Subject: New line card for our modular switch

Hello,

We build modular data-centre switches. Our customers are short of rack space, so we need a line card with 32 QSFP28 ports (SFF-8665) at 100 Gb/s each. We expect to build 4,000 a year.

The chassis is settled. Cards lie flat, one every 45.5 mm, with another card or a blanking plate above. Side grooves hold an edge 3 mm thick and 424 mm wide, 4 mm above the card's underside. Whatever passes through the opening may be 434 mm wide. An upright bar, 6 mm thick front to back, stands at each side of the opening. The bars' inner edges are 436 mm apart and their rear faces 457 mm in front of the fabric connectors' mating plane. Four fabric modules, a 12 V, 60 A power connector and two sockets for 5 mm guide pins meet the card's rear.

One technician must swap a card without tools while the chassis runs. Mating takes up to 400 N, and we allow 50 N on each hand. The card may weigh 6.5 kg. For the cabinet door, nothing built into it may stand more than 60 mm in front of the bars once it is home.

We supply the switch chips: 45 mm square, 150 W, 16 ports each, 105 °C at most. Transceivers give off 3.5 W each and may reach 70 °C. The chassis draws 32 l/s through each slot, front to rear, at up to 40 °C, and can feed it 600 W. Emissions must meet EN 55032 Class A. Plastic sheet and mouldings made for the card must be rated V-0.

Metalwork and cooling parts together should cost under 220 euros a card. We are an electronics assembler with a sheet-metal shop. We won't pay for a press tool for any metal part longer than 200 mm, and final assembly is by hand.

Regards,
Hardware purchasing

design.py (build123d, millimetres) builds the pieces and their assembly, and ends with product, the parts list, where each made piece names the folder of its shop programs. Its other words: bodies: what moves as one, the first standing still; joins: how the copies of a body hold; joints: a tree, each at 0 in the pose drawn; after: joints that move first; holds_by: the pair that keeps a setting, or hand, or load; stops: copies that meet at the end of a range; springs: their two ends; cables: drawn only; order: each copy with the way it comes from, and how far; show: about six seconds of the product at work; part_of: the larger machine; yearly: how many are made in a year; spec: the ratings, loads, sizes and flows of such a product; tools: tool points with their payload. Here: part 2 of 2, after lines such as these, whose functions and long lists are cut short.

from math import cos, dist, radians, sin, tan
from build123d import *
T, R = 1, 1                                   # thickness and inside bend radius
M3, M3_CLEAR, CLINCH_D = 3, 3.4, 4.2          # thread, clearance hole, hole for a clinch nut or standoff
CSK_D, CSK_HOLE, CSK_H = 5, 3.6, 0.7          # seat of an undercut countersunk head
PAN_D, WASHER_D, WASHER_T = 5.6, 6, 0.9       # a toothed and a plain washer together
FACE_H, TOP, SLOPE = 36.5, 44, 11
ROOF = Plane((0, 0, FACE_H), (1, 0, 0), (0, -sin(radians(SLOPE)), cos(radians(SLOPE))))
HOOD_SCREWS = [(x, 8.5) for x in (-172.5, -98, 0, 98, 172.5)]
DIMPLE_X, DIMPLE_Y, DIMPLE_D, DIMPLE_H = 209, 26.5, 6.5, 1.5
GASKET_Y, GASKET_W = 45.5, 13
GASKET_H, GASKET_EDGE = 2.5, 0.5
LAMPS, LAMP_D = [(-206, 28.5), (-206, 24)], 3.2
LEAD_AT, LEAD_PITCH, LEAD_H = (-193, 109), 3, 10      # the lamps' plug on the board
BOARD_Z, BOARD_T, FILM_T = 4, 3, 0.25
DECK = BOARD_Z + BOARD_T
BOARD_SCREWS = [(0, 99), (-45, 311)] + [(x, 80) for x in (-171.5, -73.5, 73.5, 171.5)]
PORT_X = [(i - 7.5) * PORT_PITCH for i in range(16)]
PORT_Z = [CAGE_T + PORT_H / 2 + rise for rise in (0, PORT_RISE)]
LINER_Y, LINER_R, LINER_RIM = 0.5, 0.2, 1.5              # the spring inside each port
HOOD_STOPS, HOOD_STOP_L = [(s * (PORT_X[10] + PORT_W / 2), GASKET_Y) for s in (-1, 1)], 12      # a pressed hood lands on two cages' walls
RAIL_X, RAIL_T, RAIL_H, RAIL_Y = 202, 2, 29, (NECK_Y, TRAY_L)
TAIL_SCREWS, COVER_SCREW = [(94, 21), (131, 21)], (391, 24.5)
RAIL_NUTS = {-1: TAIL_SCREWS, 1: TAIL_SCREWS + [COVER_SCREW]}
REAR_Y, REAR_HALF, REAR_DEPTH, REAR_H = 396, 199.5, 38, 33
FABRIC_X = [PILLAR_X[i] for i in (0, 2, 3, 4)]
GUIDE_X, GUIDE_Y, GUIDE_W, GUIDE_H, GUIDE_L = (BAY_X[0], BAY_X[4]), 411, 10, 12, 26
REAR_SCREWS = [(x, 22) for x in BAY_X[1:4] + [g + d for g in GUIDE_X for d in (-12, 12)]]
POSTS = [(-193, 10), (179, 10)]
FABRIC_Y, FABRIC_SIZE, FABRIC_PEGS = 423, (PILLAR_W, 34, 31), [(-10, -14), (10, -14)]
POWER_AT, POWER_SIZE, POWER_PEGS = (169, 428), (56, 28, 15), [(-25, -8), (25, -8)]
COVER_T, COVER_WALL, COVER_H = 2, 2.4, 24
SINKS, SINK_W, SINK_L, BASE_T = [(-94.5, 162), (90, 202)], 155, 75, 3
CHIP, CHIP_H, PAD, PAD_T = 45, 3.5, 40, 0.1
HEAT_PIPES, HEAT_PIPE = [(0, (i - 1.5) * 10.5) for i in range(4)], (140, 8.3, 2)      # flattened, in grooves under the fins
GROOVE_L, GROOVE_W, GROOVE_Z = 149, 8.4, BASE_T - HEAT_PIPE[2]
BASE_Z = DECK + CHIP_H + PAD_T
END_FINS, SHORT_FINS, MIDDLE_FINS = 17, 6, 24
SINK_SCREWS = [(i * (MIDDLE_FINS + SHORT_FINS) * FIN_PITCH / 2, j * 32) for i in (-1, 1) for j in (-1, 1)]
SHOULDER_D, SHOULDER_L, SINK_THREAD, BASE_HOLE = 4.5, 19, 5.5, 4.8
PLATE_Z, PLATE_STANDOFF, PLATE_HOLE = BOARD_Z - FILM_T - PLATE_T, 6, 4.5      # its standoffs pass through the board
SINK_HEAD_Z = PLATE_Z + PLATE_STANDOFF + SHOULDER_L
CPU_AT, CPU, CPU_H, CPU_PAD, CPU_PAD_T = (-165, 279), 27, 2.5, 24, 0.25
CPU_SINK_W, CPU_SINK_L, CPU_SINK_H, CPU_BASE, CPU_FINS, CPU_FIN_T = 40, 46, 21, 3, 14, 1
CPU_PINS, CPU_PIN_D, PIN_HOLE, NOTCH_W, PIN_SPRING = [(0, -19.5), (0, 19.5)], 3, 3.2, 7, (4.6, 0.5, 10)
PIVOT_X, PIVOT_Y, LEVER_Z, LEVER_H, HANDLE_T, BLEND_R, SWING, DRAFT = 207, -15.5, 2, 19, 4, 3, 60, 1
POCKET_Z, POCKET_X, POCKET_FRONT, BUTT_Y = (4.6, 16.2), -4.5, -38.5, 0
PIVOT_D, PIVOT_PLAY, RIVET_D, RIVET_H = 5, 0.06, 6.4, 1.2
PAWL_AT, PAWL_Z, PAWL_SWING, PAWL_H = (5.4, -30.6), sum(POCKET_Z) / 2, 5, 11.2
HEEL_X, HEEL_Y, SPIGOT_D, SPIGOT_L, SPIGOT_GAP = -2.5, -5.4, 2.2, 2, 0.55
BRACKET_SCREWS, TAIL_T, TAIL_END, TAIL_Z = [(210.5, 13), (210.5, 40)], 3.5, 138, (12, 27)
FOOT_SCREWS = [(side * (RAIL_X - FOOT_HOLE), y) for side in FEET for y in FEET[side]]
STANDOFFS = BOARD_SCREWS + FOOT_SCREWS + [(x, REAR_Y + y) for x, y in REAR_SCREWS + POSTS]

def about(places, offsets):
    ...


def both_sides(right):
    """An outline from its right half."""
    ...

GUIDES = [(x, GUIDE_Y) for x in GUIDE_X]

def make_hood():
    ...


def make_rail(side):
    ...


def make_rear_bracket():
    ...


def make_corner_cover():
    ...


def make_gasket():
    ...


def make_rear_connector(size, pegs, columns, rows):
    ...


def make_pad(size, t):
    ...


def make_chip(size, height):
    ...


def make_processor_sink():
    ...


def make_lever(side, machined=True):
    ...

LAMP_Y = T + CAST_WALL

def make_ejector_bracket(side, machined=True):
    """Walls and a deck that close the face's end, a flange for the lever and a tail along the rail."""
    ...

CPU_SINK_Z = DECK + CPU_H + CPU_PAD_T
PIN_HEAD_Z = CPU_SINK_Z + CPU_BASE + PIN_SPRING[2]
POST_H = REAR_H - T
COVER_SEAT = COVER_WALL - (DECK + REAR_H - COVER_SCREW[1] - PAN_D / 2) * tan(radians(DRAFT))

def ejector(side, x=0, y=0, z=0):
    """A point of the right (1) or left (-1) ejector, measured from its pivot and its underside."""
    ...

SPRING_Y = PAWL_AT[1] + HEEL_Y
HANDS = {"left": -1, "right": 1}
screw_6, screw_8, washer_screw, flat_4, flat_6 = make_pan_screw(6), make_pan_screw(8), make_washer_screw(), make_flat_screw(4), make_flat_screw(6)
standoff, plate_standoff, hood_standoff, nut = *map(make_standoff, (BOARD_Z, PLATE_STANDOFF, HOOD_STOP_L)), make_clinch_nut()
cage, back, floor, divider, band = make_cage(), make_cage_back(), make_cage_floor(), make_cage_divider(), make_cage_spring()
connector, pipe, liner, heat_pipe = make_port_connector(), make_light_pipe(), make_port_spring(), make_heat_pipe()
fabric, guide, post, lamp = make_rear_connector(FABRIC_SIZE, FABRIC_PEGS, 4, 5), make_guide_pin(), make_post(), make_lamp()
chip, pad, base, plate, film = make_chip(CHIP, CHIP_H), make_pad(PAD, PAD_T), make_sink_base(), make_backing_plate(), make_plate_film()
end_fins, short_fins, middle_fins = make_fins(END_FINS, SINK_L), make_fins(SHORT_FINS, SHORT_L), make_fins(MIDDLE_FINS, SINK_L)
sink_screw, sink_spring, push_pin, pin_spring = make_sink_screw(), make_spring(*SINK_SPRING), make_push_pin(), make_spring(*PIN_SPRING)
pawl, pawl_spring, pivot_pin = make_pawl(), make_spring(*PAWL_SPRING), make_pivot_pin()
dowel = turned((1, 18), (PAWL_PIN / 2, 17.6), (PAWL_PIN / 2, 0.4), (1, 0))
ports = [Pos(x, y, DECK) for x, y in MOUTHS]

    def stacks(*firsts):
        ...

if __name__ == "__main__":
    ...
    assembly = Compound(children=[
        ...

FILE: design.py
        *[port * back for port in ports],  # Cage back
        *[port * floor for port in ports],  # Cage floor
        *[port * divider for port in ports],  # Cage divider
        *[port * band for port in ports],  # Cage spring
        *[port * Pos(0, LINER_Y, z) * liner for port in ports for z in PORT_Z],  # Port spring
        *[Pos(x, FABRIC_Y, DECK) * fabric for x in FABRIC_X],  # Fabric connector

        Pos(*POWER_AT, DECK) * make_rear_connector(POWER_SIZE, POWER_PEGS, 8, 1),  # Power connector-1
        *[Pos(x, y, DECK) * guide for x, y in GUIDES],  # Guide pin
        *[Location((x, y, BOARD_Z), (180, 0, 0)) * screw_8 for x, y in GUIDES],  # Guide screw
        *[Pos(x, y, DECK) * chip for x, y in SINKS],  # Switch chip
        *[Pos(x, y, DECK + CHIP_H) * pad for x, y in SINKS],  # Thermal pad
        *[Pos(x, y, BASE_Z) * base for x, y in SINKS],  # Sink base
        *[Pos(x, y, BASE_Z + GROOVE_Z) * heat_pipe for x, y in about(SINKS, HEAT_PIPES)],  # Heat pipe
        *[place * end_fins for place in stacks(-SHORT_FINS - END_FINS, MIDDLE_FINS + SHORT_FINS)],  # End fins
        *[place * short_fins for place in stacks(-SHORT_FINS, MIDDLE_FINS)],  # Short fins
        *[place * middle_fins for place in stacks(0)],  # Middle fins
        *[Pos(x, y, BOARD_Z - FILM_T) * film for x, y in SINKS],  # Plate film
        *[Pos(x, y, PLATE_Z) * plate for x, y in SINKS],  # Backing plate
        *[Pos(x, y, PLATE_Z) * plate_standoff for x, y in about(SINKS, SINK_SCREWS)],  # Plate standoff
        *[Pos(x, y, BASE_Z + BASE_T) * sink_spring for x, y in about(SINKS, SINK_SCREWS)],  # Sink spring
        *[Pos(x, y, SINK_HEAD_Z) * sink_screw for x, y in about(SINKS, SINK_SCREWS)],  # Sink screw
        Pos(*CPU_AT, DECK) * make_chip(CPU, CPU_H),  # Processor-1
        Pos(*CPU_AT, DECK + CPU_H) * make_pad(CPU_PAD, CPU_PAD_T),  # Processor pad-1
        Pos(*CPU_AT, CPU_SINK_Z) * make_processor_sink(),  # Processor sink-1
        *[Pos(x, y, CPU_SINK_Z + CPU_BASE) * pin_spring for x, y in about([CPU_AT], CPU_PINS)],  # Pin spring
        *[Pos(x, y, PIN_HEAD_Z) * push_pin for x, y in about([CPU_AT], CPU_PINS)],  # Push pin
        *[Pos(x, y, DECK) * screw_6 for x, y in BOARD_SCREWS],  # Board screw
        Pos(-RAIL_X, 0, DECK) * make_rail(-1),  # Left rail-1
        Pos(RAIL_X, 0, DECK) * make_rail(1),  # Right rail-1
        *[Location((s * (RAIL_X - RAIL_T), y, z), (0, -90 * s, 0)) * nut for s in RAIL_NUTS for y, z in RAIL_NUTS[s]],  # Rail nut
        *[Pos(x, y, DECK + RAIL_T) * screw_8 for x, y in FOOT_SCREWS],  # Rail screw
        *[Pos(x, REAR_Y + y, DECK) * post for x, y in POSTS],  # Post
        Pos(0, REAR_Y, DECK) * make_rear_bracket(),  # Rear bracket-1
        *[Pos(x, REAR_Y + y, DECK + T) * washer_screw for x, y in REAR_SCREWS],  # Rear screw
        Pos(POSTS[0][0], REAR_Y + POSTS[0][1], DECK + REAR_H) * flat_6,  # Post screw-1
        Pos(RAIL_X, REAR_Y, DECK + REAR_H) * make_corner_cover(),  # Corner cover-1
        Pos(POSTS[1][0], REAR_Y + POSTS[1][1], DECK + REAR_H + COVER_T) * screw_8,  # Cover screw-1
        Location((RAIL_X + COVER_SEAT, *COVER_SCREW), (0, 90, 0)) * screw_6,  # Side screw-1
        Pos() * make_ejector_bracket(-1),  # Left bracket-1
        Pos() * make_ejector_bracket(1),  # Right bracket-1
        Pos(ejector(-1)) * make_lever(-1),  # Left lever-1
        Pos(ejector(1)) * make_lever(1),  # Right lever-1
        *[Location(ejector(s, *PAWL_AT, PAWL_Z), (0, 90 - 90 * s, 0)) * pawl for s in (-1, 1)],  # Pawl
        *[Location(ejector(s, POCKET_X, SPRING_Y, PAWL_Z), (0, 90 * s, 0)) * pawl_spring for s in (-1, 1)],  # Pawl spring
        *[Pos(ejector(s, *PAWL_AT, 0.5)) * dowel for s in (-1, 1)],  # Pawl pin
        *[Pos(ejector(s, z=LEVER_H - RIVET_H)) * pivot_pin for s in (-1, 1)],  # Pivot pin
        *[Location((s * (RAIL_X + TAIL_T), y, z), (0, 90 * s, 0)) * screw_8 for s in (-1, 1) for y, z in TAIL_SCREWS],  # Tail screw
        *[Location((x, y, 0), (180, 0, 0)) * flat_6 for x, y in both_sides(BRACKET_SCREWS)],  # Bracket screw
        *[Location((x, LAMP_Y + 1, z), (90, 0, 0)) * lamp for x, z in LAMPS],  # Status lamp
        Pos() * make_hood(),  # Hood-1
        *[Location((x, y, TOP), (180, 0, 0)) * hood_standoff for x, y in HOOD_STOPS],  # Hood standoff
        *[ROOF.location * Pos(x, y) * flat_4 for x, y in HOOD_SCREWS],  # Hood screw
        *[ROOF.location * Pos(s * DIMPLE_X, DIMPLE_Y, -DIMPLE_H) * screw_6 for s in (-1, 1)],  # End screw
        Pos(0, GASKET_Y, TOP) * make_gasket(),  # Gasket-1
    ])


def made(folder, material, finish, **more):
    return {"folder": folder, "material": material, "finish": finish, **more}


def bought(name, finish, material, grams, **more):
    return {"bought": name, "finish": finish, "material": material, "grams": grams, **more}


def thread(start, end, male=True):
    return {"male": male, "d": M3, "pitch": 0.5, "from": start, "to": end}


def copies(name, count):
    return [f"{name}-{i + 1}" for i in range(count)]


def put(names, way=(0, 0, 1), travel=45):
    return {"put": [names] if isinstance(names, str) else names, "from": way, "travel": travel}


STEEL, SPRING_STRIP = "galvanised steel DX51D", "stainless spring steel 301"
STRIP = "stainless steel 304"                 # half hard in the cages, hard drawn in springs and pins
# Screws without a washer or spring have a locking patch on their thread
PAN_6, PAN_8 = {"bought": "ISO7045 M3x6"}, {"bought": "ISO7045 M3x8"}
FLAT_4, FLAT_6 = (bought(f"undercut countersunk screw M3x{n}", "zinc steel", "steel", grams, threads=[thread([0, 0, -CSK_H], [0, 0, -n])])
                  for n, grams in ((4, 0.25), (6, 0.35)))
FINS = {"material": "aluminium 1050-H14", "finish": "nickel", "inside": "blackened steel"}
BELOW, FRONT, BEHIND = (0, 0, -1), (0, -1, 0), (0, 1, 0)
ROOF_UP = tuple(ROOF.z_dir)
PORTS = range(1, len(PORT_X) + 1)
EJECTORS = [(n, hand, side, f"{hand.title()} lever-1", f"{hand.title()} bracket-1") for n, (hand, side) in enumerate(HANDS.items(), 1)]
STACKS = {n: [f"End fins-{2 * n - 1}", f"Short fins-{2 * n - 1}", f"Middle fins-{n}", f"Short fins-{2 * n}", f"End fins-{2 * n}"] for n in (1, 2)}
PIPES = {n: copies("Heat pipe", 4 * n)[-4:] for n in STACKS}
LINERS = {n: copies("Port spring", 2 * n)[-2:] for n in PORTS}
PLATE_STANDOFFS = {n: copies("Plate standoff", 4 * n)[-4:] for n in STACKS}
NUTS = {"Left rail-1": copies("Rail nut", 2), "Right rail-1": copies("Rail nut", 5)[2:]}

product = {
    "name": "32-port 100G QSFP28 line card",
    "yearly": 4000,
    "part_of": "modular data-centre switch",
    "pieces": {
        "Tray": made("tray", STEEL, "zinc steel"),
        "Hood": made("hood", STEEL, "zinc steel"),
        "Left rail": made("left_rail", STEEL, "zinc steel"),
        "Right rail": made("right_rail", STEEL, "zinc steel"),
        "Rear bracket": made("rear_bracket", STEEL, "zinc steel"),
        "Corner cover": made("corner_cover", "PC-ABS V0", "black plastic"),
        "Gasket": made("gasket", "foam", "#c9c9c9 plastic"),   # conductive fabric over foam
        "Insulator": made("insulator", "PC V0", "black plastic"),
        "Main board": made("main_board", "FR4", "green"),      # low-loss laminate; only power and management are laid
        "Cage": made("cage", STRIP, "stainless steel"),
        "Cage back": made("cage_back", STRIP, "stainless steel"),
        "Cage floor": made("cage_floor", STRIP, "stainless steel"),
        "Cage divider": made("cage_divider", STRIP, "stainless steel"),
        "Cage spring": made("cage_spring", SPRING_STRIP, "stainless steel", flexible=True),
        "Port spring": made("port_spring", SPRING_STRIP, "stainless steel", flexible=True),
        "Light pipe": made("light_pipe", "PC V0", "clear"),
        "Sink base": made("sink_base", "copper", "nickel"),
        "End fins": {"folder": "end_fins", **FINS},
        "Short fins": {"folder": "short_fins", **FINS},
        "Middle fins": {"folder": "middle_fins", **FINS},
        "Thermal pad": made("thermal_pad", "silicone", "grey rubber"),
        "Backing plate": made("backing_plate", "steel DC01", "zinc steel"),
        "Plate film": made("plate_film", "PC V0", "black plastic"),
        "Sink spring": made("sink_spring", "spring steel", "zinc steel"),
        "Processor sink": made("processor_sink", "aluminium 6063-T6", "black anodised"),
        "Processor pad": made("processor_pad", "silicone", "grey rubber"),  # ceramic-filled
        "Pin spring": made("pin_spring", STRIP, "stainless steel"),
        "Left bracket": made("left_bracket", "zinc", "chrome"),
        "Right bracket": made("right_bracket", "zinc", "chrome"),
        "Left lever": made("left_lever", "zinc", "chrome"),
        "Right lever": made("right_lever", "zinc", "chrome"),
        "Pawl": made("pawl", "zinc", "chrome"),
        "Pawl spring": made("pawl_spring", STRIP, "stainless steel"),
        "Pivot pin": made("pivot_pin", STRIP, "stainless steel", set=True),
        "Pawl pin": bought("hardened dowel pin ISO 8734, 2.5 m6 x 18", "grey steel", "steel", 0.7),
        "Switch chip": bought("switch ASIC, 45 mm ball grid, 1 V 150 W", "nickel", "ceramic", 35),
        "Processor": bought("control processor, 27 mm ball grid, 1 V 12 W", "nickel", "ceramic", 6),
        "Heat pipe": bought("heat pipe 6 x 140, sintered wick, flattened to 2", "copper", "copper", 12),
        "Port connector": bought("stacked QSFP28 connector, 2 x 38 contacts, press-fit", "black plastic", "PBT-GF30 V0", 8),
        "Fabric connector": bought("orthogonal fabric connector, 25 Gb/s, press-fit", "#38383a plastic", "PBT-GF30 V0", 35),
        "Power connector": bought("blade power connector 12 V 60 A, press-fit", "black plastic", "PBT-GF30 V0", 40),
        "Guide pin": bought("guide pin module, 5 mm pin, two pegs", "grey steel", "steel", 25, threads=[thread([0, 0, 0], [0, 0, GUIDE_H], False)]),
        "Status lamp": {"bought": "LED 3", "finish": "clear"},
        "Sink screw": bought("heat sink shoulder screw M3, 4.5 x 19", "stainless steel", "steel", 4,
                             threads=[thread([0, 0, -SHOULDER_L], [0, 0, -SHOULDER_L - SINK_THREAD])]),
        "Push pin": bought("heat sink push pin 3 x 21", "white plastic", "PA6", 0.3, flexible=True),
        "Post": bought("hexagon spacer M3 x 32, male and female", "nickel", "brass", 6,
                       threads=[thread([0, 0, 0], [0, 0, -6]), thread([0, 0, POST_H], [0, 0, POST_H - 8], False)]),
        "Standoff": {"bought": "STANDOFF M3x4"},
        "Plate standoff": {"bought": "STANDOFF M3x6"},
        "Hood standoff": {"bought": "STANDOFF M3x12"},
        **dict.fromkeys(("Hood nut", "Rail nut"), {"bought": "CLINCH M3"}),
        **dict.fromkeys(("Board screw", "End screw", "Side screw"), PAN_6),
        **dict.fromkeys(("Guide screw", "Rail screw", "Cover screw", "Tail screw"), PAN_8),
        "Rear screw": bought("pan head screw M3x8 with captive toothed and plain washers", "zinc steel", "steel", 0.8, threads=[thread([0, 0, 0], [0, 0, WASHER_T - 8])]),
        **dict.fromkeys(("Bracket screw", "Post screw"), FLAT_6),
        "Hood screw": FLAT_4,
    },
    "bodies": {
        "card": ["Tray-1"],
        **{f"{hand} lever": [lever, f"Pivot pin-{n}", f"Pawl pin-{n}", f"Pawl spring-{n}"] for n, hand, _, lever, _ in EJECTORS},
        **{f"{hand} pawl": [f"Pawl-{n}"] for n, hand, *_ in EJECTORS},
    },
    "joins": [
        # standoffs and nuts are clinched: the sheet flows into a groove that isn't drawn
        *[[name, "Tray-1", "press"] for name in copies("Standoff", len(STANDOFFS)) + copies("Hood nut", 5)],
        *[[name, "Hood-1", "press"] for name in copies("Hood standoff", 2)],
        *[[name, rail, "press"] for rail in NUTS for name in NUTS[rail]],
        *[[name, f"Backing plate-{n}", "press"] for n in STACKS for name in PLATE_STANDOFFS[n]],
        # films, pads and the gasket are self-adhesive, and the cages' welds are laser spots
        ["Insulator-1", "Tray-1", "glue"], ["Gasket-1", "Hood-1", "glue"],
        *[[f"{name}-{n}", "Main board-1", "press"] for n in PORTS for name in ("Cage", "Cage back", "Port connector")],
        *[[f"Cage {part}-{n}", f"Cage-{n}", "weld"] for n in PORTS for part in ("floor", "divider", "spring")],
        *[[f"Cage back-{n}", f"Cage-{n}", "snap"] for n in PORTS],
        *[[name, f"Cage-{n}", "weld"] for n in PORTS for name in LINERS[n]],
        *[[f"Light pipe-{n}", f"Port connector-{n}", "press"] for n in PORTS],
        *[[name, "Main board-1", "press"] for name in copies("Fabric connector", 4) + ["Power connector-1"]],
        *[[name, "Main board-1", "solder"] for name in copies("Switch chip", 2) + ["Processor-1"]],
        *[[name, f"Sink base-{n}", "solder"] for n in STACKS for name in STACKS[n] + PIPES[n]],
        *[[f"{a}-{n}", f"{b}-{n}", "glue"] for n in STACKS for a, b in (("Thermal pad", "Sink base"), ("Plate film", "Backing plate"))],
        *[[name, "Main board-1", "glue"] for name in copies("Plate film", 2)], ["Processor pad-1", "Processor sink-1", "glue"],
        *[[name, "Main board-1", "snap"] for name in copies("Push pin", 2)],
        *[[name, "Left bracket-1", "glue"] for name in copies("Status lamp", 2)],
        *[[f"{pin}-{n}", lever, how] for n, _, _, lever, _ in EJECTORS for pin, how in (("Pivot pin", "stake"), ("Pawl pin", "press"))],
    ],
    # The trigger is pressed only to start the swing; after that the pawl rides on the hub until it drops into the notch
    "joints": [joint for n, hand, side, lever, bracket in EJECTORS for joint in (
        {"name": f"{hand} ejector", "type": "hinge", "on": "card", "moves": f"{hand} lever", "at": ejector(side, z=PAWL_Z), "axis": [0, 0, side],
         "range": [0, SWING], "after": {f"{hand} latch": PAWL_SWING}, "holds_by": [f"Pawl-{n}", bracket]},
        {"name": f"{hand} latch", "type": "hinge", "on": f"{hand} lever", "moves": f"{hand} pawl", "at": ejector(side, *PAWL_AT, PAWL_Z),
         "axis": [0, 0, -side], "range": [0, PAWL_SWING]})],
    "stops": [stop for n, hand, _, lever, bracket in EJECTORS for stop in (
        {"joint": f"{hand} ejector", "at": 0, "between": [lever, bracket]}, {"joint": f"{hand} ejector", "at": SWING, "between": [f"Pawl-{n}", bracket]},
        {"joint": f"{hand} latch", "at": 0, "between": [f"Pawl-{n}", bracket]}, {"joint": f"{hand} latch", "at": PAWL_SWING, "between": [f"Pawl-{n}", lever]})],
    "springs": [{"copy": f"Pawl spring-{n}", "from": [f"{hand} lever", ejector(side, POCKET_X, SPRING_Y, PAWL_Z)],
                 "to": [f"{hand} pawl", ejector(side, PAWL_AT[0] + HEEL_X, SPRING_Y, PAWL_Z)]} for n, hand, side, *_ in EJECTORS],
    "cables": [{"d": 1.2, "finish": "black rubber", "through": [
        ["card", [x + dx, LAMP_Y + 5, z], BEHIND], ["card", [-198 + dx / 2, 24, z], BEHIND], ["card", [-198 + dx / 2, 92, 28 + n], BEHIND],
        ["card", [LEAD_AT[0], LEAD_AT[1] + (2 * n + k) * LEAD_PITCH, DECK + LEAD_H], BELOW]]}
        for n, (x, z) in enumerate(LAMPS) for k, dx in enumerate((-1.25, 1.25))],
    "order": [
        put("Tray-1"), put(copies("Standoff", len(STANDOFFS)), BELOW, 10), put(copies("Hood nut", 5), tuple(-ROOF.z_dir), 5), put("Insulator-1", travel=8),
        *[{"group": f"port {n}", "steps": [
            put(f"Cage-{n}"), put(f"Cage floor-{n}", BELOW, 10), put(f"Cage divider-{n}", FRONT, 62), put(f"Cage spring-{n}", FRONT, 10),
            put(LINERS[n], FRONT, 10), put(f"Port connector-{n}", BEHIND, 32), put(f"Light pipe-{n}", BEHIND, 75), put(f"Cage back-{n}", BEHIND, 10)]} for n in PORTS],
        *[{"group": f"sink {n}", "steps": [
            put(f"Sink base-{n}"), put(PIPES[n]), *[put(name) for name in STACKS[n]], put(f"Thermal pad-{n}", BELOW, 10)]} for n in STACKS],
        *[{"group": f"backing {n}", "steps": [put(f"Backing plate-{n}"), put(PLATE_STANDOFFS[n], BELOW, 10), put(f"Plate film-{n}")]} for n in STACKS],
        *[{"group": f"{hand} rail", "steps": [put(rail), put(NUTS[rail], (-HANDS[hand], 0, 0), 5)]} for hand, rail in zip(HANDS, NUTS)],
        {"group": "small sink", "steps": [put("Processor sink-1"), put("Processor pad-1", BELOW, 10)]},
        {"group": "board", "steps": [
            put("Main board-1"), put(copies("Switch chip", 2) + ["Processor-1"]), put(copies("Fabric connector", 4) + ["Power connector-1"]),
            *[put(f"@port {n}") for n in PORTS], put(copies("Guide pin", 2)), put(copies("Guide screw", 2), BELOW, 12),
            *[step for n in STACKS for step in (put(f"@backing {n}", BELOW, 10), put(f"@sink {n}"))],
            put(copies("Sink spring", 8)), put(copies("Sink screw", 8)),
            put("@small sink"), put(copies("Pin spring", 2)), put(copies("Push pin", 2))]},
        {"put": ["@board"], "path": [[0, 17, 0], [0, 0, 45]]},
        put(copies("Board screw", len(BOARD_SCREWS))), put("@left rail"), put("@right rail"), put(copies("Rail screw", 4)),
        put(copies("Post", 2)), put("Rear bracket-1"), put(copies("Rear screw", len(REAR_SCREWS)) + ["Post screw-1"]),
        put("Corner cover-1"), put("Cover screw-1"), put("Side screw-1", (1, 0, 0), 12),
        *[step for n, hand, side, lever, bracket in EJECTORS for step in (
            {"group": f"{hand} handle", "steps": [put(lever), put(f"Pawl spring-{n}", (side, 0, 0), 20), put(f"Pawl-{n}", (side, 0, 0), 20), put(f"Pawl pin-{n}")]},
            {"group": f"{hand} ejector", "steps": [put(bracket), put(f"@{hand} handle", FRONT, 25), put(f"Pivot pin-{n}")]},
            put(f"@{hand} ejector", (side, 0, 0), 25), put([f"Tail screw-{2 * n - 1}", f"Tail screw-{2 * n}"], (side, 0, 0), 12))],
        put(copies("Bracket screw", 4), BELOW, 10), put(copies("Status lamp", 2), BEHIND, 6),
        {"group": "hood", "steps": [put("Hood-1"), put(copies("Hood standoff", 2), travel=15)]},
        {"put": ["@hood"], "path": [[0, -2, 0], [0, 0, 30]]},
        put(copies("Hood screw", 5) + copies("End screw", 2), ROOF_UP, 12), put("Gasket-1"),
    ],
    "show": [
        {"move": {"left latch": PAWL_SWING, "right latch": PAWL_SWING}, "seconds": 0.6},
        {"move": {"left ejector": SWING, "right ejector": SWING}, "seconds": 1.7},
        {"move": {"left ejector": 0, "right ejector": 0}, "seconds": 1.7},
        {"move": {"left latch": 0, "right latch": 0}, "seconds": 0.4},
        {"light": True, "seconds": 1.6},
    ],
    "spec": {
        "size": [None, None, TOP + GASKET_H], "grams": 5580, "volts": 12, "watts": 509,
        "mates": [["Cage-1", "QSFP cage"], ["Cage floor-1", "QSFP cage"]],
        "swap": {"pull": FRONT, "grip": "Right lever-1", "release": "right latch", "tools": False},      # both ejectors are worked together
        "air": {"in": FRONT, "watts": 509, "rise": 15, "m_s": 1.8},
        "loads": [{"joint": f"{hand} ejector", "newtons": 50} for hand in HANDS],
    },
}
